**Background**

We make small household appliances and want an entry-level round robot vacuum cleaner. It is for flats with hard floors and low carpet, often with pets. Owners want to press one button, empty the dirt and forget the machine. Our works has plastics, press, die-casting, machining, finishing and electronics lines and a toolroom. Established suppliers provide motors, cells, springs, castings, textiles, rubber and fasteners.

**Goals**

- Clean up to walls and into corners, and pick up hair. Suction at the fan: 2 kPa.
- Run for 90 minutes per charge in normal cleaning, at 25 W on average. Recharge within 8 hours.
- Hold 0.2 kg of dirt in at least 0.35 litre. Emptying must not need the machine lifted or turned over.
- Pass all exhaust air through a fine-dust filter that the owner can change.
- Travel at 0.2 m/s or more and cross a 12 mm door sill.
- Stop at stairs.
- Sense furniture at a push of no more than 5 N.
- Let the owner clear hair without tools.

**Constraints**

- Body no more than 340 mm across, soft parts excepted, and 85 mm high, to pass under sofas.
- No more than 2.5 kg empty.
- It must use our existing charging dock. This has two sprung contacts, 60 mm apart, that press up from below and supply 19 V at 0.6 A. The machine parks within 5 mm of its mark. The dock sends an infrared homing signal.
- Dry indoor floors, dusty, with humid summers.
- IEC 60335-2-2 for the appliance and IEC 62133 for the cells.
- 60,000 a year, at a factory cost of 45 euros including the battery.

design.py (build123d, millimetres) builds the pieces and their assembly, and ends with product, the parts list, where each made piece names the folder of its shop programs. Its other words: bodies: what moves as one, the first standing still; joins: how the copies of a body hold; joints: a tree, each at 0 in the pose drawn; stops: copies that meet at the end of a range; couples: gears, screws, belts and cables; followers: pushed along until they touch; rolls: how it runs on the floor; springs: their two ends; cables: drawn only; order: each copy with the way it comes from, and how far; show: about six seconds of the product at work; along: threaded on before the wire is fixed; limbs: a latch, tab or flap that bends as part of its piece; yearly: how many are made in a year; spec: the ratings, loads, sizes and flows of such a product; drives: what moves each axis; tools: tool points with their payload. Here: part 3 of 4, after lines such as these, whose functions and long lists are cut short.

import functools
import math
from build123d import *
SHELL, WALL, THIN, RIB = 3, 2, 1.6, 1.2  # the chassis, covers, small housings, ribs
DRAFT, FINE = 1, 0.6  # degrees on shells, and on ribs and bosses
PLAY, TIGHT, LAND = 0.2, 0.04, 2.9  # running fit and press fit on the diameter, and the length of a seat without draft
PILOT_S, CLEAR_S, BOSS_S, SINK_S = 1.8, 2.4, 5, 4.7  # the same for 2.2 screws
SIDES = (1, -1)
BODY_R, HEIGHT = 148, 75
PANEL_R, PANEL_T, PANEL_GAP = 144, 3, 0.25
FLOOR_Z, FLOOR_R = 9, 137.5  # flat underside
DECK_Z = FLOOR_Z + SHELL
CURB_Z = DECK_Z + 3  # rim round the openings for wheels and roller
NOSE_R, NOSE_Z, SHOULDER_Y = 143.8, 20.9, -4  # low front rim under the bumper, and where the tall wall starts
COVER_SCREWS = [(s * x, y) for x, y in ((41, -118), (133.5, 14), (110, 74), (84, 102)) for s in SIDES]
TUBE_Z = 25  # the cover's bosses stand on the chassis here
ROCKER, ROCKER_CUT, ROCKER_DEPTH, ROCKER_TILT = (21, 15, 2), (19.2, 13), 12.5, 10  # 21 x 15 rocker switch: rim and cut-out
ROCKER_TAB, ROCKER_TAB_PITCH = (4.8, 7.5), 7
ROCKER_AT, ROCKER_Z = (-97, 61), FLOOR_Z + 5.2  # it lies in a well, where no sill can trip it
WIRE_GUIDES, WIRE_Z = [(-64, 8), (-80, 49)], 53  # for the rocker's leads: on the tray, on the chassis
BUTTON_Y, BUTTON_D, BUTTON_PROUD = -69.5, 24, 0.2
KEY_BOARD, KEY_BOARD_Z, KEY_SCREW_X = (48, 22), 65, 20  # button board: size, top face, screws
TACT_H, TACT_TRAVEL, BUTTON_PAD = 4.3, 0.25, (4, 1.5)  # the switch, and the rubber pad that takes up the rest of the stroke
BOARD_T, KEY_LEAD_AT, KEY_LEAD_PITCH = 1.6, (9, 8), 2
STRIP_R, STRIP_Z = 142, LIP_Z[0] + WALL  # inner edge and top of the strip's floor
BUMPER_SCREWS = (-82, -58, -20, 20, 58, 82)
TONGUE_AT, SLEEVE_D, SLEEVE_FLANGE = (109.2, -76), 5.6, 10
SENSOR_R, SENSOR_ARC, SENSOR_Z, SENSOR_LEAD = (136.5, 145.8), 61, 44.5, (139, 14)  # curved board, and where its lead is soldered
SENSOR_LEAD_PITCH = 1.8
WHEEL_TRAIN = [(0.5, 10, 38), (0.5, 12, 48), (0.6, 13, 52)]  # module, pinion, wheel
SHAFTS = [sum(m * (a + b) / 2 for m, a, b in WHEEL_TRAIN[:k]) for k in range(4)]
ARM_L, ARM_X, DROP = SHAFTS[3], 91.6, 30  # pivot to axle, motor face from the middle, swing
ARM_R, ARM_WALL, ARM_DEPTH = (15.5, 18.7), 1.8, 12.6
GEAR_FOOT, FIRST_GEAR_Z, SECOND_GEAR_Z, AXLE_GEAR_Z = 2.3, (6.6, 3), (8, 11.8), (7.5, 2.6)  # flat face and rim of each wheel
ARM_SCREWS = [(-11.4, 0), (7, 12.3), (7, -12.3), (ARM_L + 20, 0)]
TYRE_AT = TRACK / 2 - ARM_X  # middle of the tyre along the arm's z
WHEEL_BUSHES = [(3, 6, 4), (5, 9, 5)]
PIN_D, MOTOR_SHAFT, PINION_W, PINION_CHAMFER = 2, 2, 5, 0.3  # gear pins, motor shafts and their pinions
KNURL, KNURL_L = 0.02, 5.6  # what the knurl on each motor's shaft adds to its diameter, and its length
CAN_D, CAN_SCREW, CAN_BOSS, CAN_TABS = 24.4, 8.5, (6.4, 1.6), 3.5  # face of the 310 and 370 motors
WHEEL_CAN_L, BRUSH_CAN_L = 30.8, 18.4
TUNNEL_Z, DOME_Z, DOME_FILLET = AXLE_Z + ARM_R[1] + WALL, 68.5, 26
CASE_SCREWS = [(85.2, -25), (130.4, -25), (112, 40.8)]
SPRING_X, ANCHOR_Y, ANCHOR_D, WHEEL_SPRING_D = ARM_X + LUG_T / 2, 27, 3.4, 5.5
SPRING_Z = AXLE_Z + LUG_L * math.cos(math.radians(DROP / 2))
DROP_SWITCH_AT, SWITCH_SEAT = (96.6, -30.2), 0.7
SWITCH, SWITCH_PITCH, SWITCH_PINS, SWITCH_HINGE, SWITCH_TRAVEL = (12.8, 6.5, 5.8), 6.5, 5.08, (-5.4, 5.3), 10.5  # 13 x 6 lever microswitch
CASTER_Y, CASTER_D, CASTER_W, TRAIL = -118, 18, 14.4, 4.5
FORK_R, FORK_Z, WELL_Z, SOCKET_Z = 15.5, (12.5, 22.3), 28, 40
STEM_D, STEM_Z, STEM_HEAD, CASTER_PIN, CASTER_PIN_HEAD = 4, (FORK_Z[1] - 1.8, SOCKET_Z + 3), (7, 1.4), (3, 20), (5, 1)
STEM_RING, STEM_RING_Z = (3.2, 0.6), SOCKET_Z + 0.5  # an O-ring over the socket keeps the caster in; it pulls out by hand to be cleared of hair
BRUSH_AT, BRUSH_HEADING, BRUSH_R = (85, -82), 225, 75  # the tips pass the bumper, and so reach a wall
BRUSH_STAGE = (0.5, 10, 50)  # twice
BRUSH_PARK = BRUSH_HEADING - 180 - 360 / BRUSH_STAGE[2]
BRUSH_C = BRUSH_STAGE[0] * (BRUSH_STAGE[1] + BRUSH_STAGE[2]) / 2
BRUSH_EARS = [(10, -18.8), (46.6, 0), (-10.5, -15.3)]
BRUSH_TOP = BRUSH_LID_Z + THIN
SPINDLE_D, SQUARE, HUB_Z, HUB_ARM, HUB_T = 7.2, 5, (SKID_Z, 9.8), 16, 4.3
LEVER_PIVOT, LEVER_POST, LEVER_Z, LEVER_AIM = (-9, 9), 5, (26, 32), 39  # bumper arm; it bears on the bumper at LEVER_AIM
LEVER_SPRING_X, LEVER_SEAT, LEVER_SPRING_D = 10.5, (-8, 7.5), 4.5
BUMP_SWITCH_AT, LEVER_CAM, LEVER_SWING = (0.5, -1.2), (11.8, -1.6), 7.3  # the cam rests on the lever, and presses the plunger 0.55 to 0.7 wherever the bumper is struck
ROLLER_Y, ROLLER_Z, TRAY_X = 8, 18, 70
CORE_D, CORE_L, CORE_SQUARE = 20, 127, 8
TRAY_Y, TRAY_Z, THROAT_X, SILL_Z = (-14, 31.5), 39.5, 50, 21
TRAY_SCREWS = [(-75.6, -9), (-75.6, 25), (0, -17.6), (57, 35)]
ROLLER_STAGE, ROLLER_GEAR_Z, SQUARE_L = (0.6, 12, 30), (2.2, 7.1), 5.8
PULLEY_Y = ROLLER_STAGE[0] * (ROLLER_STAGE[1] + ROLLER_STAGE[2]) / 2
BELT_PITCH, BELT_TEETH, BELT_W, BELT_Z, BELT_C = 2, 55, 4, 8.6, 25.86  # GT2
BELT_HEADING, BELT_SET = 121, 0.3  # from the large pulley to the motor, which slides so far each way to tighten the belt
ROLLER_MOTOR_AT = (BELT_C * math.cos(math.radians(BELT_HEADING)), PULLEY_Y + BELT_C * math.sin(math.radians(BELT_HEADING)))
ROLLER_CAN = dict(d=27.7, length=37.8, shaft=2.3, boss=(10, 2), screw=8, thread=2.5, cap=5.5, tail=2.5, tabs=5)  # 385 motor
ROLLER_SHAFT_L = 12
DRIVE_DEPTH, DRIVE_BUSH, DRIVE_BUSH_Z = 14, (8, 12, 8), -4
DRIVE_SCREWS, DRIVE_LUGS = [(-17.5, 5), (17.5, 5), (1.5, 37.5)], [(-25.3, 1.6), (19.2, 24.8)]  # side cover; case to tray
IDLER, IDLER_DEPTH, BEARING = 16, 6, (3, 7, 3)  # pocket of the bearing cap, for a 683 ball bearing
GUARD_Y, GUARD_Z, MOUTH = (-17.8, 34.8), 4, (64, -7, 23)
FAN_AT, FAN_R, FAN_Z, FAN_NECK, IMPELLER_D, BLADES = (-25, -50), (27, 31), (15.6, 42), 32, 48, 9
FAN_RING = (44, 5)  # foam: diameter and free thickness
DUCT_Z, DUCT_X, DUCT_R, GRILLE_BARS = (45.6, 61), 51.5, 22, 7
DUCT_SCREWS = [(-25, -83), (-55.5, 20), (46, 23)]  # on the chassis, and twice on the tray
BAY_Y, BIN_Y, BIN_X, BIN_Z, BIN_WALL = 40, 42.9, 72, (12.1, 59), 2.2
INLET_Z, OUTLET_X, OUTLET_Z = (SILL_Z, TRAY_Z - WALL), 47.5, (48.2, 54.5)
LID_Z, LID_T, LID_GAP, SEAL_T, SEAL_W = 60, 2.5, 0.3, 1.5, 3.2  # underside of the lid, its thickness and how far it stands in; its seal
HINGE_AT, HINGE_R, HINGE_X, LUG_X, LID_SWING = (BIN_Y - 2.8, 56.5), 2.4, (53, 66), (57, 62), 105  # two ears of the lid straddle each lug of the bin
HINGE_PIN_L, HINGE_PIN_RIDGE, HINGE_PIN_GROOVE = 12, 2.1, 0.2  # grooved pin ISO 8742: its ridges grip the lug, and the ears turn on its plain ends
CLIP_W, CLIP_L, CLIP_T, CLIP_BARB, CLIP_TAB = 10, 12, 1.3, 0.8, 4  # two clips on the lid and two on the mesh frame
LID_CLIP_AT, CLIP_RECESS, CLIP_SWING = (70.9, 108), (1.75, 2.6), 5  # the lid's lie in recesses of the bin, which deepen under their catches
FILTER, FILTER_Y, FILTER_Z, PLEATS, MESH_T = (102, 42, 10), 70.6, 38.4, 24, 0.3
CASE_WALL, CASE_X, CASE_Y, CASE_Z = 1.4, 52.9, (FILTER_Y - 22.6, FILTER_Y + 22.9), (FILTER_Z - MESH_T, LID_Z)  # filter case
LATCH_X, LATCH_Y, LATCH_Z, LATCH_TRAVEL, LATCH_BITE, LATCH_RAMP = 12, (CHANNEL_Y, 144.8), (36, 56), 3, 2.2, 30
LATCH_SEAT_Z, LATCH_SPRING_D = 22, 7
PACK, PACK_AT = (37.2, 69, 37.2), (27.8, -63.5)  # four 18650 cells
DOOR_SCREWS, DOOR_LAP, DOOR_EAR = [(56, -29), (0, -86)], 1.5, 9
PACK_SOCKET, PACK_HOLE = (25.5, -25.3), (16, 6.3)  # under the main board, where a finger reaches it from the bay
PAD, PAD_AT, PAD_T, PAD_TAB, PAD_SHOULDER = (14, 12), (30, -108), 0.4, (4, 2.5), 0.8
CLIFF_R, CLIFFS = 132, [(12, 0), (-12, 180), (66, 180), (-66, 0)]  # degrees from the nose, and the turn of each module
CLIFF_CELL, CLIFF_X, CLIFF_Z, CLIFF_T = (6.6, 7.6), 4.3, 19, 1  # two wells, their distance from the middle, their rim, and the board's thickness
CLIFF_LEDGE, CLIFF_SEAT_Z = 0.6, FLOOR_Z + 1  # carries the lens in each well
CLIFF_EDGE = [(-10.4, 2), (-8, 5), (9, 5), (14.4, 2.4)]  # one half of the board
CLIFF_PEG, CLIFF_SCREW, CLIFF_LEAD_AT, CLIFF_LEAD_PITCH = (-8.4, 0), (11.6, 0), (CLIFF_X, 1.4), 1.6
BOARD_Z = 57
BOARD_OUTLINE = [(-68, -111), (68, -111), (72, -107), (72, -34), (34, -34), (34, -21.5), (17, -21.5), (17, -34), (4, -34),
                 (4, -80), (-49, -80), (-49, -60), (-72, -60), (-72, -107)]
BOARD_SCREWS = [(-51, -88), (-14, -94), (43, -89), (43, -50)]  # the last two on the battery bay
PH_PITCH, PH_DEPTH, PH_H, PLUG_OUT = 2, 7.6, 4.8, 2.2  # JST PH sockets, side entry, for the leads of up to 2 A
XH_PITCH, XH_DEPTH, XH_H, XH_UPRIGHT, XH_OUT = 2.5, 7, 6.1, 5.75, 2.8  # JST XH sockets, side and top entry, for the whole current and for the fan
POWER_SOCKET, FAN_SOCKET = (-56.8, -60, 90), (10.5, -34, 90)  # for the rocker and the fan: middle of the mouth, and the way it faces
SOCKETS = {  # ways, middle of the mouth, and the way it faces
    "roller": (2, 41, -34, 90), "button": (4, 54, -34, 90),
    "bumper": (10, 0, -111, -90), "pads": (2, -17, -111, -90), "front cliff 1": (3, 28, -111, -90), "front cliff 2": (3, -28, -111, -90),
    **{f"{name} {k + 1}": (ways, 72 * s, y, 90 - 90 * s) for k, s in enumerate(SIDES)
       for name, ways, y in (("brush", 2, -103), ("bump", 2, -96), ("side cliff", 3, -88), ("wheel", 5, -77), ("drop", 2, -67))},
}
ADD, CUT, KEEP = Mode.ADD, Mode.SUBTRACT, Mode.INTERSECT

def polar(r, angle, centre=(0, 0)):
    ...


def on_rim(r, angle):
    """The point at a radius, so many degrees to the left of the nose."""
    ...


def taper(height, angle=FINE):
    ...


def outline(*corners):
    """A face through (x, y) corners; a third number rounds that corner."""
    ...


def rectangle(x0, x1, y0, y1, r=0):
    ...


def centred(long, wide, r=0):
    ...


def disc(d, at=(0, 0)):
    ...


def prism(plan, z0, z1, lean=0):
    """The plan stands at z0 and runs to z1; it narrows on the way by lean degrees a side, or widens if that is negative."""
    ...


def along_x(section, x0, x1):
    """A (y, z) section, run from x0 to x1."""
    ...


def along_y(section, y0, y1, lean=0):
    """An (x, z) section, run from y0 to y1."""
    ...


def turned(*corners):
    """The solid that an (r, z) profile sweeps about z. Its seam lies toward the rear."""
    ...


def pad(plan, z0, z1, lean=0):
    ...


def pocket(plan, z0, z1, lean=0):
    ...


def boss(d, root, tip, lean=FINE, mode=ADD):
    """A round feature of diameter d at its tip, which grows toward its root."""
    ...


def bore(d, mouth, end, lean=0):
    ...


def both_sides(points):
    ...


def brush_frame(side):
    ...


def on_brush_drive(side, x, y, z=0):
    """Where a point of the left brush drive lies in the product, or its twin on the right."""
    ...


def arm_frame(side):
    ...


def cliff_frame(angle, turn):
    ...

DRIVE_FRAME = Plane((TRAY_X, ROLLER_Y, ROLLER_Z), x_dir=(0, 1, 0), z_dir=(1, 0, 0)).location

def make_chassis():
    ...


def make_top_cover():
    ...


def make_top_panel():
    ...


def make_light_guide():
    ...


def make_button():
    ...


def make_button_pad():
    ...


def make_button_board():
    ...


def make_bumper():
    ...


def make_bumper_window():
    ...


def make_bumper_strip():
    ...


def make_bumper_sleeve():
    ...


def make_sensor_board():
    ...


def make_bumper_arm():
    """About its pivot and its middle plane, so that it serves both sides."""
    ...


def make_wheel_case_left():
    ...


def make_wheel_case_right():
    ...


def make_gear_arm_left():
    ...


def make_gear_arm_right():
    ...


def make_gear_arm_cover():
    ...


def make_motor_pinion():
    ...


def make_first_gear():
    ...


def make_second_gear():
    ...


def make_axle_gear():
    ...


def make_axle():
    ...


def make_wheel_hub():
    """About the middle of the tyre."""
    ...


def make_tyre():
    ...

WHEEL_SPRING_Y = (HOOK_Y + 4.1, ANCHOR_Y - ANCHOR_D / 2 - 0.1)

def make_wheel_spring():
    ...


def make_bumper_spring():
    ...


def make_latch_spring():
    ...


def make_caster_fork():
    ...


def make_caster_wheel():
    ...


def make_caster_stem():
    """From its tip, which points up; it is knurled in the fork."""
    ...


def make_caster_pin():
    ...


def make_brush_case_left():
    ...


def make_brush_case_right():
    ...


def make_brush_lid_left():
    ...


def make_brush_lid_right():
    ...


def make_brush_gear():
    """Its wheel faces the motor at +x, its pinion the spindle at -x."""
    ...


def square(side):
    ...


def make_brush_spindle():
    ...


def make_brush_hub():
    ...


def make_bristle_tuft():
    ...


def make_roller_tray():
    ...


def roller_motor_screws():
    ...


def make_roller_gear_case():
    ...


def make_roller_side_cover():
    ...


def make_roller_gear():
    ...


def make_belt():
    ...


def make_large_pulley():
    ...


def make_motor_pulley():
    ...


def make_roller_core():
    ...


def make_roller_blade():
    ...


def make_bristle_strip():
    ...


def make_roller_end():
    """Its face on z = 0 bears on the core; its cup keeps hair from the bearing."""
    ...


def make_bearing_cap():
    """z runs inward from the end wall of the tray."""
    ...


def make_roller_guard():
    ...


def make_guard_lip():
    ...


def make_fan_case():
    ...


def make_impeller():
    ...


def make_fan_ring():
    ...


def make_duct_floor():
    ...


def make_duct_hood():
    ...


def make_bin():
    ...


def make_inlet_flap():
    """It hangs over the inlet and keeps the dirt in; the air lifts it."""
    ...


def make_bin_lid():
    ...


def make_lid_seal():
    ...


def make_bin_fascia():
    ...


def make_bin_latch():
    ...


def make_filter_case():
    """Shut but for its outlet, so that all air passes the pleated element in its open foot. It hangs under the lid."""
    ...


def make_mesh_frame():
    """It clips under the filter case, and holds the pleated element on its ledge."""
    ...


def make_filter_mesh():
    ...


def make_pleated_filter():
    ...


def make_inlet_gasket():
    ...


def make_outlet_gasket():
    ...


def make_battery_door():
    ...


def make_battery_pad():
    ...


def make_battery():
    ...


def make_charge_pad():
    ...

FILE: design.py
def make_cliff_lens():
    """A cup that passes infrared; one closes each well, and the board holds it down."""
    long, wide = (size - PLAY for size in CLIFF_CELL)
    with BuildPart() as lens:
        pad(centred(long, wide, 1), CLIFF_Z - 0.05, CLIFF_SEAT_Z, FINE)
        pocket(centred(long - 2.2, wide - 2.2, 0.3), CLIFF_Z - 0.05, CLIFF_SEAT_Z + 1.1, FINE)
    return lens.part


def make_cliff_board():
    with BuildPart() as board:
        with BuildSketch():
            add(outline(*((x, y, 1) for x, y in CLIFF_EDGE), *((x, -y, 1) for x, y in CLIFF_EDGE[::-1])))
            with Locations(CLIFF_SCREW):
                Circle(CLEAR_S / 2, mode=CUT)
            with Locations(CLIFF_PEG):
                Circle(0.8, mode=CUT)
        extrude(amount=CLIFF_T)
    return board.part


def make_main_board():
    with BuildPart() as board:
        with BuildSketch():
            add(outline(*((x, y, 1) for x, y in BOARD_OUTLINE)))
            with Locations(BOARD_SCREWS):
                Circle(CLEAR_S / 2, mode=CUT)
        extrude(amount=BOARD_T)
    return board.part


# ---------------------------------------------------------------- bought parts

def socket_bore(ways, more):
    half = (ways - 1) * PH_PITCH / 2 + 1.4 + more
    return Plane.YZ * prism(outline((-half, 0.6 - more), (half, 0.6 - more), (half, 4.1 + more), (0.8, 4.1 + more), (0.8, PH_H), (-0.8, PH_H), (-0.8, 4.1 + more), (-half, 4.1 + more)), -4.8, 0)


def make_socket(ways):
    """JST PH. The mouth lies on x = 0 and faces +x. Its pins are left out"""
    half = (ways - 1) * PH_PITCH / 2 + 1.95
    with BuildPart() as socket:
        pad(rectangle(-PH_DEPTH, 0, -half, half), 0, PH_H)
        add(socket_bore(ways, 0), mode=CUT)
    return socket.part


def make_plug(ways):
    half = (ways - 1) * PH_PITCH / 2 + 1.9
    with BuildPart() as plug:
        add(socket_bore(ways, 0.01))
        pad(rectangle(0, PLUG_OUT, -half, half), 0.3, PH_H)
    return plug.part


def power_bore(ways, more):
    half = (ways - 1) * XH_PITCH / 2 + 1.65 + more
    return along_x(rectangle(-half, half, 0.8 - more, 4.9 + more), -5, 0)


def make_power_socket(ways, high):
    """JST XH. The mouth lies on x = 0 and faces +x."""
    half = (ways - 1) * XH_PITCH / 2 + 2.45
    with BuildPart() as socket:
        pad(rectangle(-XH_DEPTH, 0, -half, half), 0, high)
        add(power_bore(ways, 0), mode=CUT)
    return socket.part


def make_power_plug(ways):
    half = (ways - 1) * XH_PITCH / 2 + 2.4
    with BuildPart() as plug:
        add(power_bore(ways, 0.01))
        pad(rectangle(0, XH_OUT, -half, half), 0.7, 5)
    return plug.part


def make_screw(d, length, head_d, head_h, point):
    with BuildPart() as screw:
        add(turned((0, -length), (d / 8 if point > d / 2 else d * 0.38, -length), (d / 2, point - length), (d / 2, 0), (head_d / 2, 0),
                   (head_d / 2, head_h * 0.55), (head_d / 3, head_h), (0, head_h)))
        cross_recess(d, head_h)
    return screw.part


def cross_recess(d, top):
    with PolarLocations(0, 2, angular_range=180):
        pocket(rectangle(-d / 2, d / 2, -d / 8, d / 8), top, top - d * 0.45)


def make_door_screw():
    with BuildPart() as screw:
        add(turned((0, -10), (0.1, -10), (1.5, -6.4), (1.5, -1.5), (3, 0), (0, 0)))
        cross_recess(3, 0)
    return screw.part


def make_pin(d, length):
    with BuildPart() as pin:
        Cylinder(d / 2, length, align=(Align.CENTER, Align.CENTER, Align.MIN))
        chamfer(pin.edges().filter_by(GeomType.CIRCLE), d / 10)
    return pin.part


def make_hinge_pin():
    """Three grooves along its middle third each throw up a ridge on either side."""
    with BuildPart() as pin:
        Cylinder(PIN_D / 2, HINGE_PIN_L)
        chamfer(pin.edges().filter_by(GeomType.CIRCLE), PIN_D / 10)
        with BuildSketch() as ridges:
            with PolarLocations(PIN_D / 2, 3):
                Rectangle(PIN_D / 2, 3 * HINGE_PIN_GROOVE)
            Circle(HINGE_PIN_RIDGE / 2, mode=KEEP)
        extrude(ridges.sketch, HINGE_PIN_L / 6, both=True)
        with PolarLocations(PIN_D / 2, 3):
            Box(2 * HINGE_PIN_GROOVE, HINGE_PIN_GROOVE, HINGE_PIN_L / 3, mode=CUT)
    return pin.part


def make_ring(inside, outside, length, edge=0):
    """A washer, a bush, or a ring of a ball bearing."""
    with BuildPart() as ring:
        Cylinder(outside / 2, length, align=(Align.CENTER, Align.CENTER, Align.MIN))
        Hole(inside / 2)
        if edge:
            chamfer(ring.edges().filter_by(GeomType.CIRCLE), edge)
    return ring.part


def make_o_ring(inside, cord):
    with BuildPart() as ring:
        Torus((inside + cord) / 2, cord / 2)
    return ring.part


def make_motor(d, length, shaft, boss, screw, thread, cap=3, tail=1.5, tabs=CAN_TABS, through=False):
    """A brushed motor in a round can; its face lies on z = 0, and the shaft points up."""
    r, high = boss[0] / 2, boss[1]
    with BuildPart() as can:
        add(turned((0, high), (r, high), (r, 0), (d / 2, 0, 0.9), (d / 2, cap - length), (d / 2 - 0.5, cap - length), (d / 2 - 0.5, -length),
                   (r, -length), (r, -length - tail), (0, -length - tail)))
        bore(shaft + 0.04, high, -length - tail if through else -6)
        with Locations((0, screw), (0, -screw)):
            bore(thread, 0, -3)
        with Locations((d / 3, 0), (-d / 3, 0)):  # terminals
            pad(rectangle(-0.2, 0.2, -1.2, 1.2), -length, -length - (tail if through else tabs))
    return can.part


def make_motor_shaft(d, reach, tail=-5.9, magnet=False):
    crest, start = (d + KNURL) / 2, reach - KNURL_L
    with BuildPart() as shaft:
        add(turned((0, tail), (d / 2, tail), (d / 2, start - 0.2), (crest, start), (crest, reach - 0.2), (d / 2 - 0.2, reach), (0, reach)))
        if magnet:  # the encoder's disc
            boss(13, tail + 2.2, tail, 0)
    return shaft.part


def make_encoder_board():
    face = -WHEEL_CAN_L - 1.5
    with BuildPart() as board:
        pad(disc(CAN_D - 1) - disc(3), face, face - 1)
        pad(rectangle(-9.5, -7.5, -2, 2), face - 1, face - 4)  # Hall sensor
    return board.part


def make_switch_case():
    long, high, thick = SWITCH
    with BuildPart() as case:
        pad(rectangle(-long / 2, long / 2, -1.5, high - 1.5, 0.4), 0, thick)
        with GridLocations(SWITCH_PINS, 0, 3, 1):  # terminals
            pad(rectangle(-0.25, 0.25, -5, -1.5), thick / 2 - 0.6, thick / 2 + 0.6)
        with GridLocations(SWITCH_PITCH, 0, 2, 1):
            bore(2, 0, thick)
        pocket(rectangle(-2.75, -0.25, 2.2, high), thick / 2 - 0.85, thick / 2 + 0.85)
        for z0, z1 in ((0, 1.2), (thick - 1.2, thick)):  # ears for the lever
            pad(disc(1.9, SWITCH_HINGE), z0, z1)
        pocket(disc(1.3, SWITCH_HINGE), 0.4, thick - 0.4)
    return case.part


def make_switch_lever():
    middle = SWITCH[2] / 2
    with BuildPart() as lever:
        with Locations(Location((*SWITCH_HINGE, 0), (0, 0, 12.5))):
            boss(1.2, 0.45, SWITCH[2] - 0.45, 0)
            pad(rectangle(0, 10.8, -0.15, 0.15), middle - 1.6, middle + 1.6)
        add(along_y(disc(1.6, (-1.5, middle)), 4, 6.06))  # plunger
    return lever.part


def make_tact_body():
    with BuildPart() as body:
        pad(square(6), 0, 3.5)
        with GridLocations(7.4, 4.5, 2, 2):
            pad(rectangle(-0.8, 0.8, -0.35, 0.35), 0, 0.3)
        bore(3.7, 3.5, 2.2)
    return body.part


def make_tact_plunger():
    with BuildPart() as plunger:
        boss(3.5, 2.7, TACT_H, 0)
    return plunger.part


def make_rocker_housing():
    x, y, rim, (tab_w, tab_l) = ROCKER_CUT[0] / 2, ROCKER_CUT[1] / 2, ROCKER[2], ROCKER_TAB
    with BuildPart() as housing:
        pad(centred(*ROCKER[:2], 1), 0, rim)
        pad(rectangle(0.15 - x, x - 0.15, 0.15 - y, y - 0.15), 0, -ROCKER_DEPTH)
        for s in SIDES:  # snap wedges, for panels of 0.8 to 2.5
            add(along_y(outline((s * (x - 0.2), -0.8), (s * (x + 0.55), -2.9), (s * (x - 0.2), -8.1)), -2.9, 2.9))
        pocket(rectangle(1.15 - x, x - 1.15, 0.85 - y, y - 0.85), rim, -4.6)
        add(along_y(disc(1.3, (0, rim / 2)), 0.4 - y, y - 0.4), mode=CUT)
        with Locations((0, 0), (ROCKER_TAB_PITCH, 0)):
            pad(centred(0.8, tab_w), -ROCKER_DEPTH, -ROCKER_DEPTH - tab_l)
    return housing.part

def make_rocker():
    r, y, valley = ROCKER_CUT[0] / 2 - 1.3, ROCKER_CUT[1] / 2, ROCKER[2] / 2 + 0.3
    section = disc(2 * r) & outline((0, valley), (r, valley + taper(r, ROCKER_TILT)), (r, -2), (-r, -2), (-r, valley + taper(r, ROCKER_TILT)))
    with BuildPart() as rocker:
        with Locations(Location((0, 0, ROCKER[2] / 2), (0, -ROCKER_TILT, 0))):
            add([along_y(section, 1 - y, y - 1), along_y(disc(1.2), 0.45 - y, y - 0.45)])
    return rocker.part

# ---------------------------------------------------------------- places

OVER = Rot(180, 0, 0)
ROLLER_FRAME = DRIVE_FRAME * Pos(0, 0, -TRAY_X)
ROLLER_PARK = Rot(0, 0, 4 * 360 / ROLLER_STAGE[2])
ROLLER_MOTOR = DRIVE_FRAME * Pos(ROLLER_MOTOR_AT) * Rot(0, 0, BELT_HEADING)
ROCKER_FRAME = Pos(*ROCKER_AT, ROCKER_Z) * OVER
PACK_SOCKET_FRAME = Plane((PACK_SOCKET[0], PACK_SOCKET[1] - XH_UPRIGHT / 2, BOARD_Z - XH_DEPTH), x_dir=(0, 0, -1), z_dir=(0, 1, 0)).location
POWER_SOCKET_FRAME, FAN_SOCKET_FRAME = (Location((x, y, BOARD_Z + BOARD_T), (0, 0, facing)) for x, y, facing in (POWER_SOCKET, FAN_SOCKET))
CLIFF_TOP = CLIFF_Z + CLIFF_T
BEARING_X = -TRAY_X + 4.4 - BEARING[2]
LATCH_SPRING_AT = (0, sum(LATCH_Y) / 2, LATCH_SEAT_Z)
LIP_FRAME = Plane((0, TRAY_Y[1] - WALL - 2.8, GUARD_Z + 0.4), x_dir=(1, 0, 0), z_dir=(0, 1, -1)).location
BOARD_TOP = BOARD_Z + BOARD_T


def handed(side, z):
    """A flat piece with its middle plane at z serves the right side turned over."""
    return Pos(0, 0, z) * Rot(90 - 90 * side, 0, 0)


def lever_frame(side):
    return brush_frame(side) * handed(side, sum(LEVER_Z) / 2)


def brush_motor(side):
    return brush_frame(side) * Pos(2 * BRUSH_C, 0, BRUSH_TOP) * OVER


def parked(side):
    return Location((side * BRUSH_AT[0], BRUSH_AT[1], 0), (0, 0, side * BRUSH_PARK))


def socket_frame(name):
    _, x, y, facing = SOCKETS[name]
    return Location((x, y, BOARD_TOP), (0, 0, facing))


def sockets_of(ways):
    return [socket_frame(name) for name in SOCKETS if SOCKETS[name][0] == ways]


SWITCHES = [  # wheel drop, left and right; bumper, left and right
    *(Pos(s * DROP_SWITCH_AT[0], DROP_SWITCH_AT[1]) * Rot(0, 0, 90 + 90 * s) * handed(s, TUNNEL_Z + SWITCH_SEAT + SWITCH[2] / 2) * Pos(0, 0, -SWITCH[2] / 2) for s in SIDES),
    *(brush_frame(s) * handed(s, BRUSH_TOP + SWITCH_SEAT + SWITCH[2] / 2) * Pos(*BUMP_SWITCH_AT, -SWITCH[2] / 2) for s in SIDES),
]
SWITCH_SCREWS = [Pos((place * Pos(way * SWITCH_PITCH / 2, 0, SWITCH[2] / 2)).position + (0, 0, SWITCH[2] / 2)) for place, way in zip(SWITCHES, (-1, -1, 1, 1))]

if __name__ == "__main__":
    large_screw, small_screw, long_screw = make_screw(2.9, 9.5, 5.5, 2.41, 2.32), make_screw(2.2, 6.5, 4.2, 1.83, 1.76), make_screw(2.2, 9.5, 4.2, 1.83, 1.76)
    motor_screw, roller_motor_screw, door_screw = make_screw(2, 4, 4, 1.6, 0.3), make_screw(2.5, 4, 5, 2.1, 0.3), make_door_screw()
    arm_cover, pinion, first_gear, second_gear, axle_gear = make_gear_arm_cover(), make_motor_pinion(), make_first_gear(), make_second_gear(), make_axle_gear()
    axle, wheel_hub, tyre, wheel_spring, encoder = make_axle(), make_wheel_hub(), make_tyre(), make_wheel_spring(), make_encoder_board()
    wheel_can, wheel_rotor = make_motor(CAN_D, WHEEL_CAN_L, MOTOR_SHAFT, CAN_BOSS, CAN_SCREW, 2, through=True), make_motor_shaft(MOTOR_SHAFT, 8, -WHEEL_CAN_L - 5.4, True)
    brush_can, brush_rotor = make_motor(CAN_D, BRUSH_CAN_L, MOTOR_SHAFT, CAN_BOSS, CAN_SCREW, 2), make_motor_shaft(MOTOR_SHAFT, 7.5)
    inner_bush, outer_bush = (make_ring(*bush, 0.2) for bush in WHEEL_BUSHES)
    brush_gear, spindle, brush_hub, tuft = make_brush_gear(), make_brush_spindle(), make_brush_hub(), make_bristle_tuft()
    bumper_arm, bumper_spring, sleeve, arm_washer = make_bumper_arm(), make_bumper_spring(), make_bumper_sleeve(), make_ring(2.7, 6, 0.5)
    blade, bristles, roller_end, fan_ring = make_roller_blade(), make_bristle_strip(), make_roller_end(), make_fan_ring()
    gear_pin, brush_pin, hinge_pin, roller_pin = make_pin(PIN_D, 14), make_pin(PIN_D, 12), make_hinge_pin(), make_pin(3, 16)
    switch_screw, outlet_gasket = make_screw(1.7, 9.5, 3.2, 1.41, 1.36), make_outlet_gasket()
    switch_case, switch_lever, contact, lens, cliff_board = make_switch_case(), make_switch_lever(), make_charge_pad(), make_cliff_lens(), make_cliff_board()
    socket, plug = ({ways: make(ways) for ways in (2, 3, 4, 5, 10)} for make in (make_socket, make_plug))
    power_socket, power_plug = make_power_socket(4, XH_H), make_power_plug(4)
    arms, drives = [arm_frame(s) for s in SIDES], [brush_frame(s) for s in SIDES]
    assembly = Compound(children=[
        Location() * make_chassis(),  # Chassis-1
        Location() * make_top_cover(),  # Top cover-1
        Pos(0, 0, HEIGHT - PANEL_T) * make_top_panel(),  # Top panel-1
        *[Pos(*at, TUBE_Z - WALL) * OVER * large_screw for at in COVER_SCREWS],  # Cover screw
        Pos(0, BUTTON_Y) * make_light_guide(),  # Light guide-1
        Pos(0, BUTTON_Y) * make_button(),  # Button-1
        Pos(0, BUTTON_Y, KEY_BOARD_Z + TACT_H + BUTTON_PAD[1]) * make_button_pad(),  # Button pad-1
        Pos(0, BUTTON_Y, KEY_BOARD_Z - BOARD_T) * make_button_board(),  # Button board-1
        Pos(0, BUTTON_Y, KEY_BOARD_Z) * make_tact_body(),  # Tactile switch-1
        Pos(0, BUTTON_Y, KEY_BOARD_Z) * make_tact_plunger(),  # Tactile plunger-1
        *[Pos(s * KEY_SCREW_X, BUTTON_Y, KEY_BOARD_Z - BOARD_T) * OVER * small_screw for s in SIDES],  # Button board screw
        Location() * make_bumper(),  # Bumper-1
        Location() * make_bumper_window(),  # Bumper window-1
        Location() * make_bumper_strip(),  # Bumper strip-1
        Pos(0, 0, SENSOR_Z) * make_sensor_board(),  # Sensor board-1
        *[Pos(*on_rim(STRIP_R, angle), SENSOR_Z - WALL) * OVER * long_screw for angle in BUMPER_SCREWS],  # Bumper screw
        *[Pos(*at, NOSE_Z) * sleeve for at in both_sides([TONGUE_AT])],  # Bumper sleeve
        *[Pos(*at, STRIP_Z + PLAY + RIB) * large_screw for at in both_sides([TONGUE_AT])],  # Sleeve screw
        *[lever_frame(s) * Pos(LEVER_PIVOT) * bumper_arm for s in SIDES],  # Bumper arm
        *[lever_frame(s) * Pos(LEVER_SPRING_X, LEVER_SEAT[0]) * Rot(-90, 0, 0) * bumper_spring for s in SIDES],  # Bumper spring
        *[Pos(on_brush_drive(s, *LEVER_PIVOT, LEVER_Z[1] + 0.15)) * arm_washer for s in SIDES],  # Arm washer
        *[Pos(on_brush_drive(s, *LEVER_PIVOT, LEVER_Z[1] + 0.65)) * small_screw for s in SIDES],  # Arm screw
        *[place * switch_case for place in SWITCHES],  # Microswitch
        *[place * switch_lever for place in SWITCHES],  # Switch lever
        *[place * switch_screw for place in SWITCH_SCREWS],  # Switch screw
        Location() * make_wheel_case_left(),  # Left wheel case-1
        Location() * make_wheel_case_right(),  # Right wheel case-1
        *[Pos(s * x, y, CURB_Z - WALL) * OVER * large_screw for s in SIDES for x, y in CASE_SCREWS],  # Wheel case screw
        *[Pos(s * SPRING_X, WHEEL_SPRING_Y[0], SPRING_Z) * Rot(-90, 0, 0) * wheel_spring for s in SIDES],  # Wheel spring
        arms[0] * make_gear_arm_left(),  # Left gear arm-1
        arms[1] * make_gear_arm_right(),  # Right gear arm-1
        *[arm * arm_cover for arm in arms],  # Gear arm cover
        *[arm * Pos(*at, ARM_DEPTH + ARM_WALL) * small_screw for arm in arms for at in ARM_SCREWS],  # Gear arm screw
        *[arm * wheel_can for arm in arms],  # Wheel motor
        *[arm * wheel_rotor for arm in arms],  # Wheel rotor
        *[arm * encoder for arm in arms],  # Encoder
        *[arm * Pos(0, s * CAN_SCREW, ARM_WALL) * motor_screw for arm in arms for s in SIDES],  # Wheel motor screw
        *[place * pinion for place in [arm * Pos(0, 0, GEAR_FOOT + PINION_W) * OVER for arm in arms] + [brush_motor(s) * Pos(0, 0, 2.1 + PINION_W) * OVER for s in SIDES]],  # Motor pinion
        *[arm * Pos(x, 0, 0.1) * gear_pin for arm in arms for x in SHAFTS[1:3]],  # Gear pin
        *[arm * Pos(SHAFTS[1], 0) * first_gear for arm in arms],  # First gear
        *[arm * Pos(SHAFTS[2], 0) * second_gear for arm in arms],  # Second gear
        *[arm * Pos(ARM_L, 0) * axle_gear for arm in arms],  # Axle gear
        *[arm * Pos(ARM_L, 0, PLAY) * inner_bush for arm in arms],  # Inner bush
        *[arm * Pos(ARM_L, 0, ARM_DEPTH - PLAY) * outer_bush for arm in arms],  # Outer bush
        *[arm * Pos(ARM_L, 0) * axle for arm in arms],  # Axle
        *[arm * Pos(ARM_L, 0, TYRE_AT) * wheel_hub for arm in arms],  # Wheel hub
        *[arm * Pos(ARM_L, 0, TYRE_AT) * tyre for arm in arms],  # Tyre
        Pos(0, CASTER_Y) * make_caster_fork(),  # Caster fork-1
        Pos(0, CASTER_Y, STEM_Z[1]) * OVER * make_caster_stem(),  # Caster stem-1
        Pos(0, CASTER_Y, STEM_RING_Z) * make_o_ring(*STEM_RING),  # Caster ring-1
        Pos(0, CASTER_Y, WELL_Z - 0.8) * make_ring(4.3, 9, 0.8),  # Caster washer-1
        Pos(0, CASTER_Y + TRAIL, CASTER_D / 2) * Rot(0, 90, 0) * make_caster_wheel(),  # Caster wheel-1
        Pos(-CASTER_PIN[1] / 2 - 0.15, CASTER_Y + TRAIL, CASTER_D / 2) * Rot(0, 90, 0) * make_caster_pin(),  # Caster pin-1
        drives[0] * make_brush_case_left(),  # Left brush case-1
        drives[1] * make_brush_case_right(),  # Right brush case-1
        drives[0] * make_brush_lid_left(),  # Left brush lid-1
        drives[1] * make_brush_lid_right(),  # Right brush lid-1
        *[Pos(on_brush_drive(s, *ear, BRUSH_TOP)) * large_screw for s in SIDES for ear in BRUSH_EARS],  # Brush drive screw
        *[brush_motor(s) * brush_can for s in SIDES],  # Brush motor
        *[brush_motor(s) * brush_rotor for s in SIDES],  # Brush rotor
        *[brush_motor(s) * Pos(0, way * CAN_SCREW, THIN) * motor_screw for s in SIDES for way in SIDES],  # Brush motor screw
        *[drive * Pos(BRUSH_C, 0, DECK_Z + PLAY) * brush_pin for drive in drives],  # Brush pin
        *[drive * Pos(BRUSH_C, 0) * brush_gear for drive in drives],  # Brush gear
        *[parked(s) * spindle for s in SIDES],  # Brush spindle
        *[parked(s) * brush_hub for s in SIDES],  # Brush hub
        *[parked(s) * Rot(0, 0, turn) * tuft for s in SIDES for turn in (0, 180)],  # Bristle tuft
        *[parked(s) * Pos(0, 0, HUB_Z[0] + 1.8) * OVER * small_screw for s in SIDES],  # Hub screw
        Location() * make_roller_tray(),  # Roller tray-1
        *[Pos(*at, CURB_Z + WALL) * small_screw for at in TRAY_SCREWS],  # Tray screw
        DRIVE_FRAME * make_roller_gear_case(),  # Roller gear case-1
        *[DRIVE_FRAME * Pos(*at, WALL) * small_screw for at in DRIVE_LUGS],  # Gear case screw
        DRIVE_FRAME * make_roller_side_cover(),  # Roller side cover-1
        *[DRIVE_FRAME * Pos(*at, DRIVE_DEPTH + THIN) * small_screw for at in DRIVE_SCREWS],  # Side cover screw
        ROLLER_MOTOR * make_motor(**ROLLER_CAN),  # Roller motor-1
        ROLLER_MOTOR * make_motor_shaft(ROLLER_CAN["shaft"], ROLLER_SHAFT_L),  # Roller rotor-1
        *[DRIVE_FRAME * Pos(*at, WALL) * roller_motor_screw for at in roller_motor_screws()],  # Roller motor screw
        DRIVE_FRAME * Pos(ROLLER_MOTOR_AT) * make_motor_pulley(),  # Motor pulley-1
        DRIVE_FRAME * Pos(0, PULLEY_Y) * make_large_pulley(),  # Large pulley-1
        DRIVE_FRAME * Pos(0, PULLEY_Y, -0.5) * roller_pin,  # Pulley pin-1
        DRIVE_FRAME * Pos(0, PULLEY_Y, BELT_Z) * Rot(0, 0, BELT_HEADING) * make_belt(),  # Belt-1
        DRIVE_FRAME * Pos(0, 0, DRIVE_BUSH_Z) * make_ring(*DRIVE_BUSH, 0.2),  # Roller bush-1
        DRIVE_FRAME * ROLLER_PARK * make_roller_gear(),  # Roller gear-1
        ROLLER_FRAME * ROLLER_PARK * make_roller_core(),  # Roller core-1
        *[ROLLER_FRAME * ROLLER_PARK * Rot(0, 0, turn) * blade for turn in (0, 180)],  # Roller blade
        *[ROLLER_FRAME * ROLLER_PARK * Rot(0, 0, turn) * bristles for turn in (90, 270)],  # Bristle strip
        *[ROLLER_FRAME * ROLLER_PARK * Rot(turn, 0, 0) * Pos(0, 0, CORE_L / 2) * roller_end for turn in (0, 180)],  # Roller end
        ROLLER_FRAME * OVER * Pos(0, 0, CORE_L / 2 - 10) * roller_pin,  # Idler pin-1
        ROLLER_FRAME * Pos(0, 0, BEARING_X) * make_ring(BEARING[0], 4.3, BEARING[2]),  # Bearing inner ring-1
        ROLLER_FRAME * Pos(0, 0, BEARING_X) * make_ring(4.4, *BEARING[1:]),  # Bearing outer ring-1
        ROLLER_FRAME * Pos(0, 0, -TRAY_X) * make_bearing_cap(),  # Bearing cap-1
        Location() * make_roller_guard(),  # Roller guard-1
        LIP_FRAME * make_guard_lip(),  # Guard lip-1
        Pos(FAN_AT) * make_fan_case(),  # Fan-1
        Pos(FAN_AT) * make_impeller(),  # Impeller-1
        *[Pos(*FAN_AT, z) * fan_ring for z in (FAN_Z[0] - FAN_RING[1], FAN_Z[1])],  # Fan ring
        Location() * make_duct_floor(),  # Duct floor-1
        Location() * make_duct_hood(),  # Duct hood-1
        *[Pos(*at, DUCT_Z[0] + THIN) * small_screw for at in DUCT_SCREWS],  # Duct screw
        Location() * make_bin(),  # Bin-1
        Location() * make_inlet_flap(),  # Inlet flap-1
        Location() * make_bin_lid(),  # Bin lid-1
        Pos(0, 0, LID_Z - SEAL_T) * make_lid_seal(),  # Lid seal-1
        *[Pos(s * sum(LUG_X) / 2, *HINGE_AT) * Rot(0, 90, 0) * hinge_pin for s in SIDES],  # Hinge pin
        Location() * make_bin_fascia(),  # Bin fascia-1
        Location() * make_bin_latch(),  # Bin latch-1
        Pos(LATCH_SPRING_AT) * make_latch_spring(),  # Latch spring-1
        Location() * make_mesh_frame(),  # Mesh frame-1
        Pos(0, FILTER_Y, FILTER_Z - MESH_T) * make_filter_mesh(),  # Filter mesh-1
        Location() * make_filter_case(),  # Filter case-1
        Pos(0, FILTER_Y, FILTER_Z) * make_pleated_filter(),  # Pleated filter-1
        Pos(0, BIN_Y, sum(INLET_Z) / 2) * Rot(90, 0, 0) * make_inlet_gasket(),  # Inlet gasket-1
        *[Pos(0, y, sum(OUTLET_Z) / 2) * Rot(90, 0, 0) * outlet_gasket for y in (BIN_Y, CASE_Y[0])],  # Outlet gasket
        Pos(*PACK_AT, DECK_Z) * make_battery(),  # Battery-1
        Pos(*PACK_AT, DECK_Z + PACK[2]) * make_battery_pad(),  # Battery pad-1
        Location() * make_battery_door(),  # Battery door-1
        *[Pos(*at, FLOOR_Z) * OVER * door_screw for at in DOOR_SCREWS],  # Door screw
        *[Pos(*at, FLOOR_Z) * contact for at in both_sides([PAD_AT])],  # Charge pad
        ROCKER_FRAME * make_rocker_housing(),  # Rocker switch-1
        ROCKER_FRAME * make_rocker(),  # Rocker-1
        *[cliff_frame(*cliff) * Pos(s * CLIFF_X, 0) * lens for cliff in CLIFFS for s in SIDES],  # Cliff lens
        *[cliff_frame(*cliff) * Pos(0, 0, CLIFF_TOP) * OVER * cliff_board for cliff in CLIFFS],  # Cliff board
        *[cliff_frame(*cliff) * Pos(*CLIFF_SCREW, CLIFF_TOP) * small_screw for cliff in CLIFFS],  # Cliff screw
        Pos(0, 0, BOARD_Z) * make_main_board(),  # Main board-1
        *[Pos(*at, BOARD_TOP) * small_screw for at in BOARD_SCREWS],  # Board screw
        PACK_SOCKET_FRAME * make_power_socket(5, XH_UPRIGHT),  # Battery socket-1
        PACK_SOCKET_FRAME * make_power_plug(5),  # Battery plug-1
        *[place * power_socket for place in (POWER_SOCKET_FRAME, FAN_SOCKET_FRAME)],  # Power socket
        *[place * power_plug for place in (POWER_SOCKET_FRAME, FAN_SOCKET_FRAME)],  # Power plug
        *[place * socket[2] for place in sockets_of(2)],  # Socket 2 way
        *[place * socket[3] for place in sockets_of(3)],  # Socket 3 way
        *[place * socket[4] for place in sockets_of(4)],  # Socket 4 way
        *[place * socket[5] for place in sockets_of(5)],  # Socket 5 way
        *[place * socket[10] for place in sockets_of(10)],  # Socket 10 way
        *[place * plug[2] for place in sockets_of(2)],  # Plug 2 way
        *[place * plug[3] for place in sockets_of(3)],  # Plug 3 way
        *[place * plug[4] for place in sockets_of(4)],  # Plug 4 way
        *[place * plug[5] for place in sockets_of(5)],  # Plug 5 way
        *[place * plug[10] for place in sockets_of(10)],  # Plug 10 way
    ])


# ---------------------------------------------------------------- product

UP, DOWN, FRONT, REAR, LEFT, RIGHT = (0, 0, 1), (0, 0, -1), (0, -1, 0), (0, 1, 0), (1, 0, 0), (-1, 0, 0)
HANDS = [(1, "left", 1), (-1, "right", 2)]  # side, its name, and the number of its copies
BLACK, GREY, WHITE, GLOSS = "#1b1e25 plastic", "#33363c plastic", "#ece9e0 plastic", "#0b0f18 gloss plastic"
BEND, POLES = 3.3, ((1, "black"), (-1, "red"))  # bend radius of a lead in diameters, and the two wires of a pair, on contacts 2 and 1
BIN_OUT = 135  # drawn so far, the bin is clear of the body
BIN_DRAWN = {"latch": LATCH_TRAVEL, "bin": BIN_OUT}
POWER_WIRE = 1.4  # over the insulation of AWG 22
SENSOR_WIRES = ("red", "white", "black")
BRONZE = "sintered bronze SINT-A50, oil-soaked"
WHEEL_MOTOR, BRUSH_MOTOR = "DC motor 370 with Hall encoder, 12 V, 5000 rpm, stall 1.2 A, knurled shaft", "DC motor 310, 12 V, 4500 rpm, stall 0.5 A, knurled shaft"
ROLLER_MOTOR_NAME, FAN_NAME = "DC motor 385, 12 V, 9500 rpm, stall 4.3 A, knurled shaft", "brushless fan motor with impeller, scroll and driver, 14.4 V 34 W, 21000 rpm"
SWITCH_NAME, TACT_NAME = "lever microswitch 12.8 x 6.5 x 5.8, 3 A, solder pins", "tactile switch 6 x 6 x 4.3, surface mount, 2.6 N"
ROCKER_NAME = "rectangular rocker switch 21 x 15, cut-out 19.2 x 13, 1-pole, 10 A"


def made(material, finish, *names, **more):
    return {name: {"folder": name.lower().replace(" ", "_"), "material": material, "finish": finish, **more} for name in names}


def bought(sold_as, *names, **more):
    return {name: {"bought": sold_as, **more} for name in names}


def motor_threads(d, pitch, screw):
    return [{"male": False, "d": d, "pitch": pitch, "from": [0, s * screw, 0], "to": [0, s * screw, -3]} for s in SIDES]


def copies(name, count, lot=1):
    """The first, second ... lot of so many copies of a piece."""
    return [f"{name}-{(lot - 1) * count + k + 1}" for k in range(count)]


def numbered(k, *names):
    return [f"{name}-{k}" for name in names]


def on_socket(kind, name):
    ways = SOCKETS[name][0]
    return f"{kind} {ways} way-{[other for other in SOCKETS if SOCKETS[other][0] == ways].index(name) + 1}"


def put(names, way=None, travel=30):
    step = {"put": [names] if isinstance(names, str) else names}
    return {**step, "from": way, "travel": travel} if way else step


def group(name, *steps):
    return {"group": name, "steps": list(steps)}


def joint(name, kind, on, at, axis, **more):
    return {"name": name, "type": kind, "on": on, "moves": name, "at": list(at), "axis": list(axis), **more}


def switch_joint(name, place):
    return joint(name, "hinge", "body", (place * Pos(*SWITCH_HINGE, SWITCH[2] / 2)).position, -place.z_axis.direction, range=[0, SWITCH_TRAVEL])


def lid_clip(side, hand):
    (x, y), root = LID_CLIP_AT, LID_Z - 0.1
    near, far = sorted((side * (x - 2), side * (x + 2)))
    return {"name": f"{hand} clip", "of": "Bin lid-1", "box": [[near, y - CLIP_W, root - CLIP_L - CLIP_TAB], [far, y + CLIP_W, root]],
            "at": [side * (x + CLIP_T / 2), y, root], "axis": [0, -side, 0], "range": [0, CLIP_SWING], "after": BIN_DRAWN}


def side_bodies(side, hand, k):
    return {
        f"{hand} arm": [f"{hand.title()} gear arm-1", *numbered(k, "Gear arm cover", "Wheel motor", "Encoder", "Inner bush", "Outer bush"),
                        *copies("Gear arm screw", 4, k), *copies("Wheel motor screw", 2, k), *copies("Gear pin", 2, k)],
        f"{hand} wheel": numbered(k, "Axle", "Axle gear", "Wheel hub", "Tyre"),
        f"{hand} second gear": numbered(k, "Second gear"),
        f"{hand} first gear": numbered(k, "First gear"),
        f"{hand} wheel rotor": numbered(k, "Wheel rotor", "Motor pinion"),
        f"{hand} drop switch": numbered(k, "Switch lever"),
        f"{hand} brush": [*numbered(k, "Brush spindle", "Brush hub", "Hub screw"), *copies("Bristle tuft", 2, k)],
        f"{hand} brush gear": numbered(k, "Brush gear"),
        f"{hand} brush rotor": [f"Brush rotor-{k}", f"Motor pinion-{k + 2}"],
        f"{hand} bumper arm": numbered(k, "Bumper arm"),
        f"{hand} bump switch": numbered(k + 2, "Switch lever"),
    }


def side_joins(side, hand, k):
    arm = f"{hand.title()} gear arm-1"
    return [
        *([pin, arm, "press"] for pin in copies("Gear pin", 2, k)), [f"Inner bush-{k}", arm, "press"], [*numbered(k, "Outer bush", "Gear arm cover"), "press"],
        # each pinion is pressed on with the shaft's rear end on an anvil, so that no force passes the motor's bearings
        [*numbered(k, "Motor pinion", "Wheel rotor"), "press"], [f"Motor pinion-{k + 2}", f"Brush rotor-{k}", "press"],
        [*numbered(k, "Axle", "Axle gear"), "press"], [*numbered(k, "Axle", "Wheel hub"), "press"], [f"Brush pin-{k}", f"{hand.title()} brush case-1", "press"],
        [*numbered(k, "Tyre", "Wheel hub"), "press"],  # it is stretched over the hub's keys
        *([tuft, f"Brush hub-{k}", "weld"] for tuft in copies("Bristle tuft", 2, k)),
    ]


def side_joints(side, hand, k):
    shafts = [(arm_frame(side) * Pos(x, 0, ARM_DEPTH / 2)).position for x in SHAFTS]
    return [
        joint(f"{hand} arm", "hinge", "body", shafts[0], RIGHT, range=[0, DROP], lifted=True),
        *(joint(f"{hand} {name}", "hinge", f"{hand} arm", at, LEFT) for name, at in zip(("wheel rotor", "first gear", "second gear", "wheel"), shafts)),
        *(joint(f"{hand} {name}", "hinge", "body", on_brush_drive(side, n * BRUSH_C, 0, DECK_Z), (0, 0, -side)) for n, name in enumerate(("brush", "brush gear", "brush rotor"))),
        joint(f"{hand} bumper arm", "hinge", "body", on_brush_drive(side, *LEVER_PIVOT, sum(LEVER_Z) / 2), (0, 0, -side), range=[0, LEVER_SWING]),
        switch_joint(f"{hand} drop switch", SWITCHES[k - 1]),
        switch_joint(f"{hand} bump switch", SWITCHES[k + 1]),
    ]


def mesh(follows, drive, stage, driven, driving):
    """A pinion that is turned by the wheel it drives."""
    return {"follows": follows, "drive": drive, "ratio": -stage[2] / stage[1], "between": [driven, driving]}


def side_couples(side, hand, k):
    return [
        mesh(f"{hand} second gear", f"{hand} wheel", WHEEL_TRAIN[2], *numbered(k, "Second gear", "Axle gear")),
        mesh(f"{hand} first gear", f"{hand} second gear", WHEEL_TRAIN[1], *numbered(k, "First gear", "Second gear")),
        mesh(f"{hand} wheel rotor", f"{hand} first gear", WHEEL_TRAIN[0], *numbered(k, "Motor pinion", "First gear")),
        mesh(f"{hand} brush gear", f"{hand} brush", BRUSH_STAGE, *numbered(k, "Brush gear", "Brush spindle")),
        mesh(f"{hand} brush rotor", f"{hand} brush gear", BRUSH_STAGE, f"Motor pinion-{k + 2}", f"Brush gear-{k}"),
    ]


def side_springs(side, hand, k):
    hook, anchor = ([side * SPRING_X, y, SPRING_Z] for y in WHEEL_SPRING_Y)
    seat, peg = (list(on_brush_drive(side, LEVER_SPRING_X, y, sum(LEVER_Z) / 2)) for y in LEVER_SEAT)
    return [{"copy": f"Wheel spring-{k}", "from": [f"{hand} arm", hook], "to": ["body", anchor]},
            {"copy": f"Bumper spring-{k}", "from": ["body", seat], "to": [f"{hand} bumper arm", peg]}]


def side_order(side, hand, k):
    out, inward, title = (side, 0, 0), (-side, 0, 0), hand.title()
    return [
        group(f"{hand} brush motor", put(numbered(k, "Brush motor", "Brush rotor")), put(f"Motor pinion-{k + 2}", DOWN, 10)),
        group(f"{hand} brush lid", put(f"{title} brush lid-1"), put(f"@{hand} brush motor", UP, 15), put(copies("Brush motor screw", 2, k), DOWN, 15),
              put(numbered(k + 2, "Microswitch", "Switch lever"), UP, 15), put(f"Switch screw-{k + 2}", UP, 15)),
        group(f"{hand} brush drive", put(f"{title} brush case-1"), put(f"Brush pin-{k}", UP), put(f"Brush spindle-{k}", UP), put(f"Brush gear-{k}", UP), put(f"@{hand} brush lid", UP, 15)),
        put(f"@{hand} brush drive", UP, 70), put(copies("Brush drive screw", 3, k), UP, 60),
        put(f"Bumper spring-{k}", UP, 45), put(f"Bumper arm-{k}", UP, 45), put(f"Arm washer-{k}", UP, 40), put(f"Arm screw-{k}", UP, 45),
        group(f"{hand} wheel motor", put(numbered(k, "Wheel motor", "Wheel rotor", "Encoder")), put(f"Motor pinion-{k}", out, 10)),
        group(f"{hand} arm cover", put(f"Gear arm cover-{k}"), put(f"Outer bush-{k}", inward, 10)),
        group(f"{hand} wheel", put(f"Wheel hub-{k}"), put(f"Tyre-{k}", out, 20), put(f"Axle-{k}", out, 35)),
        group(f"{hand} gear arm", put(f"{title} gear arm-1"), put([f"Inner bush-{k}", *copies("Gear pin", 2, k)], out, 20), put(f"@{hand} wheel motor", inward, 20),
              put(copies("Wheel motor screw", 2, k), out, 20), put(f"First gear-{k}", out, 20), put(f"Axle gear-{k}", out, 20), put(f"Second gear-{k}", out, 20),
              put(f"@{hand} arm cover", out, 10), put(copies("Gear arm screw", 4, k), out, 20), put(f"@{hand} wheel", out, 30)),
        group(f"{hand} wheel case", put(f"{title} wheel case-1"), put(numbered(k, "Microswitch", "Switch lever"), UP, 20), put(f"Switch screw-{k}", UP, 20)),
        put(f"@{hand} gear arm", UP, 70), put(f"@{hand} wheel case", UP, 60), put(copies("Wheel case screw", 3, k), DOWN), put(f"Wheel spring-{k}", UP, 15),
    ]


def both(listing):
    return [entry for hand in HANDS for entry in listing(*hand)]


def cable(d, colour, *corners, ends_on="body"):
    """A lead that runs straight between its corners and rounds each; its last straight moves with ends_on."""
    points = [Vector(corner) for corner in corners]
    ways = [(b - a).normalized() for a, b in zip(points, points[1:])]
    through = [(points[0], ways[0])]
    for corner, before, after in zip(points[1:], ways, ways[1:]):
        reach = BEND * d * math.tan(math.radians(before.get_angle(after)) / 2)
        through += [(corner - before * reach, before), (corner + after * reach, after)]
    through.append((points[-1], ways[-1]))
    bodies = ["body"] * (len(through) - 2) + [ends_on] * 2
    return {"d": d, "finish": f"{colour} plastic", "through": [[body, [round(v, 2) for v in at], [round(v, 3) for v in way]] for body, (at, way) in zip(bodies, through)]}


def ribbon(d, colours, *corners, ends_on="body", flat_on=UP, pitch=PH_PITCH, holes=None):
    """Wires that gather as they leave a plug, and run side by side from there. They fan out to a board's row of holes, if the step between these is given."""
    points = [Vector(corner) for corner in corners]
    ways = [(b - a).normalized() for a, b in zip(points, points[1:])]
    across = Vector(flat_on).cross(ways[0])
    steps = [across * pitch]
    for before, after in zip(ways, ways[1:]):
        mitre = before + after
        steps.append((across - before * (across.dot(mitre) / before.dot(mitre))) * d)
        across -= mitre * (2 * across.dot(mitre) / mitre.dot(mitre))
    steps.append(across * d)
    if holes:
        steps[-2:] = [Vector(holes)] * 2
    return [cable(d, colour, *(at + step * (n - (len(colours) - 1) / 2) for at, step in zip(points, steps)), ends_on=ends_on) for n, colour in enumerate(colours)]


def from_plug(name, straight, aside=0):
    """Where a wire leaves its plug, and its first corner."""
    return [(socket_frame(name) * Pos(PLUG_OUT + run, aside, PH_H / 2)).position for run in (0, straight)]


def at_height(point, z):
    return point.X, point.Y, z

def side_cables(side, hand, k):
    encoder = [(arm_frame(side) * Pos(*polar(r, side * 135), -WHEEL_CAN_L - 2)).position for r in (CAN_D / 2 + 5.5, CAN_D / 2 - 0.5)]
    wheel = from_plug(f"wheel {k}", 10)
    leads = ribbon(0.9, ("red", "black", "orange", "white", "blue"), *wheel, at_height(wheel[1], encoder[0].Z), (encoder[0].X, wheel[1].Y, encoder[0].Z), *encoder, ends_on=f"{hand} arm")
    for way, colour in enumerate(SENSOR_WIRES, -1):  # supply, echo and ground, each from its contact to its own hole; they cross one over another
        front, flank = from_plug(f"front cliff {k}", 8, way * PH_PITCH), from_plug(f"side cliff {k}", 18, way * PH_PITCH)
        eyes = [(cliff_frame(*cliff) * Pos(CLIFF_LEAD_AT[0] + way * CLIFF_LEAD_PITCH, -CLIFF_LEAD_AT[1], CLIFF_TOP)).position for cliff in CLIFFS[k - 1::2]]
        leads += [
            cable(0.8, colour, *front, at_height(front[1], 38 + 2 * way), at_height(eyes[0], 28 + 2 * way), eyes[0]),
            cable(0.8, colour, *flank, at_height(eyes[1], 57 - 2 * way), eyes[1]),
        ]
    for n, (way, colour) in enumerate(POLES):
        brush, bump, drop = from_plug(f"brush {k}", 6, way), from_plug(f"bump {k}", 8, way), from_plug(f"drop {k}", 7 + 2 * n, -side * way)
        tag = (brush_motor(side) * Pos(side * way * CAN_D / 3, 0, -BRUSH_CAN_L - CAN_TABS)).position  # the right motor is wired the other way round: both brushes sweep inward
        bump_pin, drop_pin = ((SWITCHES[place] * Pos(-n * SWITCH_PINS, -4.4, SWITCH[2] / 2)).position for place in (k + 1, k - 1))  # NO in the middle, COM at the hinge
        leads += [
            cable(1.1, colour, *brush, at_height(brush[1], 52.5), at_height(tag, 52.5), tag),
            cable(1, colour, *bump, at_height(bump[1], 37), at_height(bump_pin, 37), bump_pin + (0, 0, 0.6)),
            cable(1, colour, *drop, (drop[1].X, drop_pin.Y, drop_pin.Z + 2.5 + 1.2 * n), drop_pin + (-4 * side, 0, 2.5 + 1.2 * n), drop_pin + (0, 0, 0.6)),
        ]
    return leads


def middle_cables():
    button, bumper = from_plug("button", 7), from_plug("bumper", 9)
    fan = [(FAN_SOCKET_FRAME * Pos(XH_OUT + run, 0, XH_UPRIGHT / 2)).position for run in (0, 13.6)]
    key, eyes = Vector(KEY_LEAD_AT[0], BUTTON_Y + KEY_LEAD_AT[1], KEY_BOARD_Z), Vector(*on_rim(*SENSOR_LEAD), SENSOR_Z + BOARD_T)
    pack, pack_end = (PACK_SOCKET_FRAME * Pos(XH_OUT, 0, XH_UPRIGHT / 2)).position, PACK_AT[1] + PACK[1] / 2
    loop = pack_end + 4.8
    leads = [
        *ribbon(POWER_WIRE, ("red", "black", "blue", "yellow"), *fan, at_height(fan[1], 40), (3.5, -18.5, 24), (*polar(FAN_R[1] - 0.7, 45, FAN_AT), 24), pitch=XH_PITCH),
        *ribbon(0.8, ("red", "white", "yellow", "black"), *button, button[1] + (11, 0, 0), (65, -46, 62.5), (key.X, -46, 64.5), key + (0, 4.5, 0.6), key + (0, 0, 0.3), holes=(KEY_LEAD_PITCH, 0)),
        *ribbon(0.8, ("black", "orange", "red", *["grey"] * 7), *bumper, (5, -125, 49), (18, -127, 58), at_height(eyes, 55), eyes, ends_on="bumper",
                holes=polar(SENSOR_LEAD_PITCH, SENSOR_LEAD[1])),  # with a slack loop
        # the pack's loop lets it drop out of its bay before it is unplugged
        *ribbon(POWER_WIRE, ("black", "black", "white", "red", "red"), pack, pack + (0, 0, -7), (17, loop, 32), (17, loop, 17), (38, loop, 17), (38, loop, 39), (38, pack_end, 39), flat_on=REAR, pitch=XH_PITCH),
    ]
    for n, (way, colour) in enumerate(POLES):
        roller, pads = from_plug("roller", 5 + 1.5 * n, way), from_plug("pads", 6, way)
        tag = (ROLLER_MOTOR * Pos(way * ROLLER_CAN["d"] / 3, 0, -ROLLER_CAN["length"] - ROLLER_CAN["tabs"])).position
        tab = Vector(way * (PAD_AT[0] - PAD[0] / 2 + 1.6), PAD_AT[1], DECK_Z + PAD_T)
        leads += [
            cable(1.3, colour, *roller, (21.5 - 2 * n, roller[1].Y, 64.5), (21.5 - 2 * n, tag.Y, tag.Z), tag),
            cable(1.2, colour, *pads, at_height(pads[1], 47), at_height(tab, 47), tab),
        ]
    for place in (-1.5, -0.5, 0.5, 1.5):  # a wire from each contact of the power plug, two to each tab of the rocker
        aside, near = place * POWER_WIRE, place < 0
        plug = [(POWER_SOCKET_FRAME * Pos(XH_OUT + run, -place * XH_PITCH, XH_UPRIGHT / 2)).position for run in (0, 12)]
        blade = (ROCKER_FRAME * Pos(ROCKER_TAB_PITCH * near, -aside, -ROCKER_DEPTH - ROCKER_TAB[1])).position
        leads.append(cable(POWER_WIRE, "red", *plug, *((x + aside, y + run, WIRE_Z) for (x, y), runs in zip(WIRE_GUIDES, ((-14, 8), (-14,))) for run in runs),
                           (WIRE_GUIDES[1][0] + aside, blade.Y, WIRE_Z), at_height(blade, WIRE_Z - 7 * near), blade))
    return leads


product = {
    "name": "Round robot vacuum cleaner",
    "yearly": 60000,
    "pieces": {
        **made("PC-ABS", BLACK, "Chassis"),
        **made("ABS", BLACK, "Top cover", "Bumper", "Bumper strip", "Bin fascia", "Battery door", "Left wheel case", "Right wheel case"),
        **made("acrylic", GLOSS, "Top panel"),
        **made("ABS", "chrome", "Button"),
        **made("PC", "clear", "Light guide"),
        **made("PC", GLOSS, "Bumper window", "Cliff lens"),
        **made("acetal (POM)", GREY, "Left gear arm", "Right gear arm", "Gear arm cover"),  # their pivots and bush seats must not swell in damp air
        **made("PA6", GREY, "Left brush case", "Right brush case", "Left brush lid", "Right brush lid"),
        **made("ABS", GREY, "Wheel hub", "Roller tray", "Roller side cover", "Roller core", "Roller end", "Roller guard", "Duct floor", "Duct hood", "Bin lid"),
        **made("ABS", GREY, "Filter case", "Mesh frame"),
        **made("PA6-GF30", GREY, "Roller gear case"),  # it bears the heat of the roller's motor
        **made("ABS", "#8d949c plastic", "Bin"),
        **made("acetal (POM)", WHITE, "First gear", "Axle gear", "Brush spindle", "Roller gear", "Large pulley", "Motor pulley", "Bumper arm", "Bumper sleeve", "Bearing cap", "Caster wheel"),
        **made("acetal (POM)", GREY, "Bin latch"),
        **made("PA6", WHITE, "Second gear", "Brush gear"),
        **made("PA6", BLACK, "Caster fork", "Brush hub"),
        **made("TPE", "black rubber", "Tyre", "Roller blade"),
        **made("rubber EPDM", "black rubber", "Guard lip", "Inlet flap"),
        **made("foam", "black rubber", "Fan ring", "Inlet gasket", "Outlet gasket", "Lid seal", "Battery pad"),
        **made("brass C360", "brass", "Motor pinion"),
        **made("cold-heading steel C10C", "nickel", "Axle", "Caster stem", "Caster pin"),
        **made("steel DC01", "nickel", "Charge pad", set=True),
        **made("spring steel", "steel", "Wheel spring", "Bumper spring", "Latch spring"),
        **made("FR4", "green", "Main board", "Sensor board", "Button board", "Cliff board"),
        **bought("TAPPING 2.9x9.5", "Cover screw", "Sleeve screw", "Wheel case screw", "Brush drive screw"),
        **bought("TAPPING 2.2x6.5", "Button board screw", "Arm screw", "Gear arm screw", "Hub screw", "Tray screw", "Gear case screw", "Side cover screw", "Duct screw"),
        **bought("TAPPING 2.2x6.5", "Board screw", "Cliff screw"),
        **bought("TAPPING 1.7x9.5", "Switch screw"),
        **bought("TAPPING 2.2x9.5", "Bumper screw"),
        **bought("WOOD 3x10", "Door screw"),
        **bought("ISO7045 M2x4", "Wheel motor screw", "Brush motor screw"),  # all motor screws have a patch of thread lock
        **bought("ISO7045 M2.5x4", "Roller motor screw"),
        **bought("ISO7089 M2.5", "Arm washer"),
        **bought("ISO7089 M4", "Caster washer"),
        **bought("ORING 3.2x0.6", "Caster ring"),
        **bought("ISO2338 2x14", "Gear pin"),
        **bought("ISO2338 2x12", "Brush pin"),
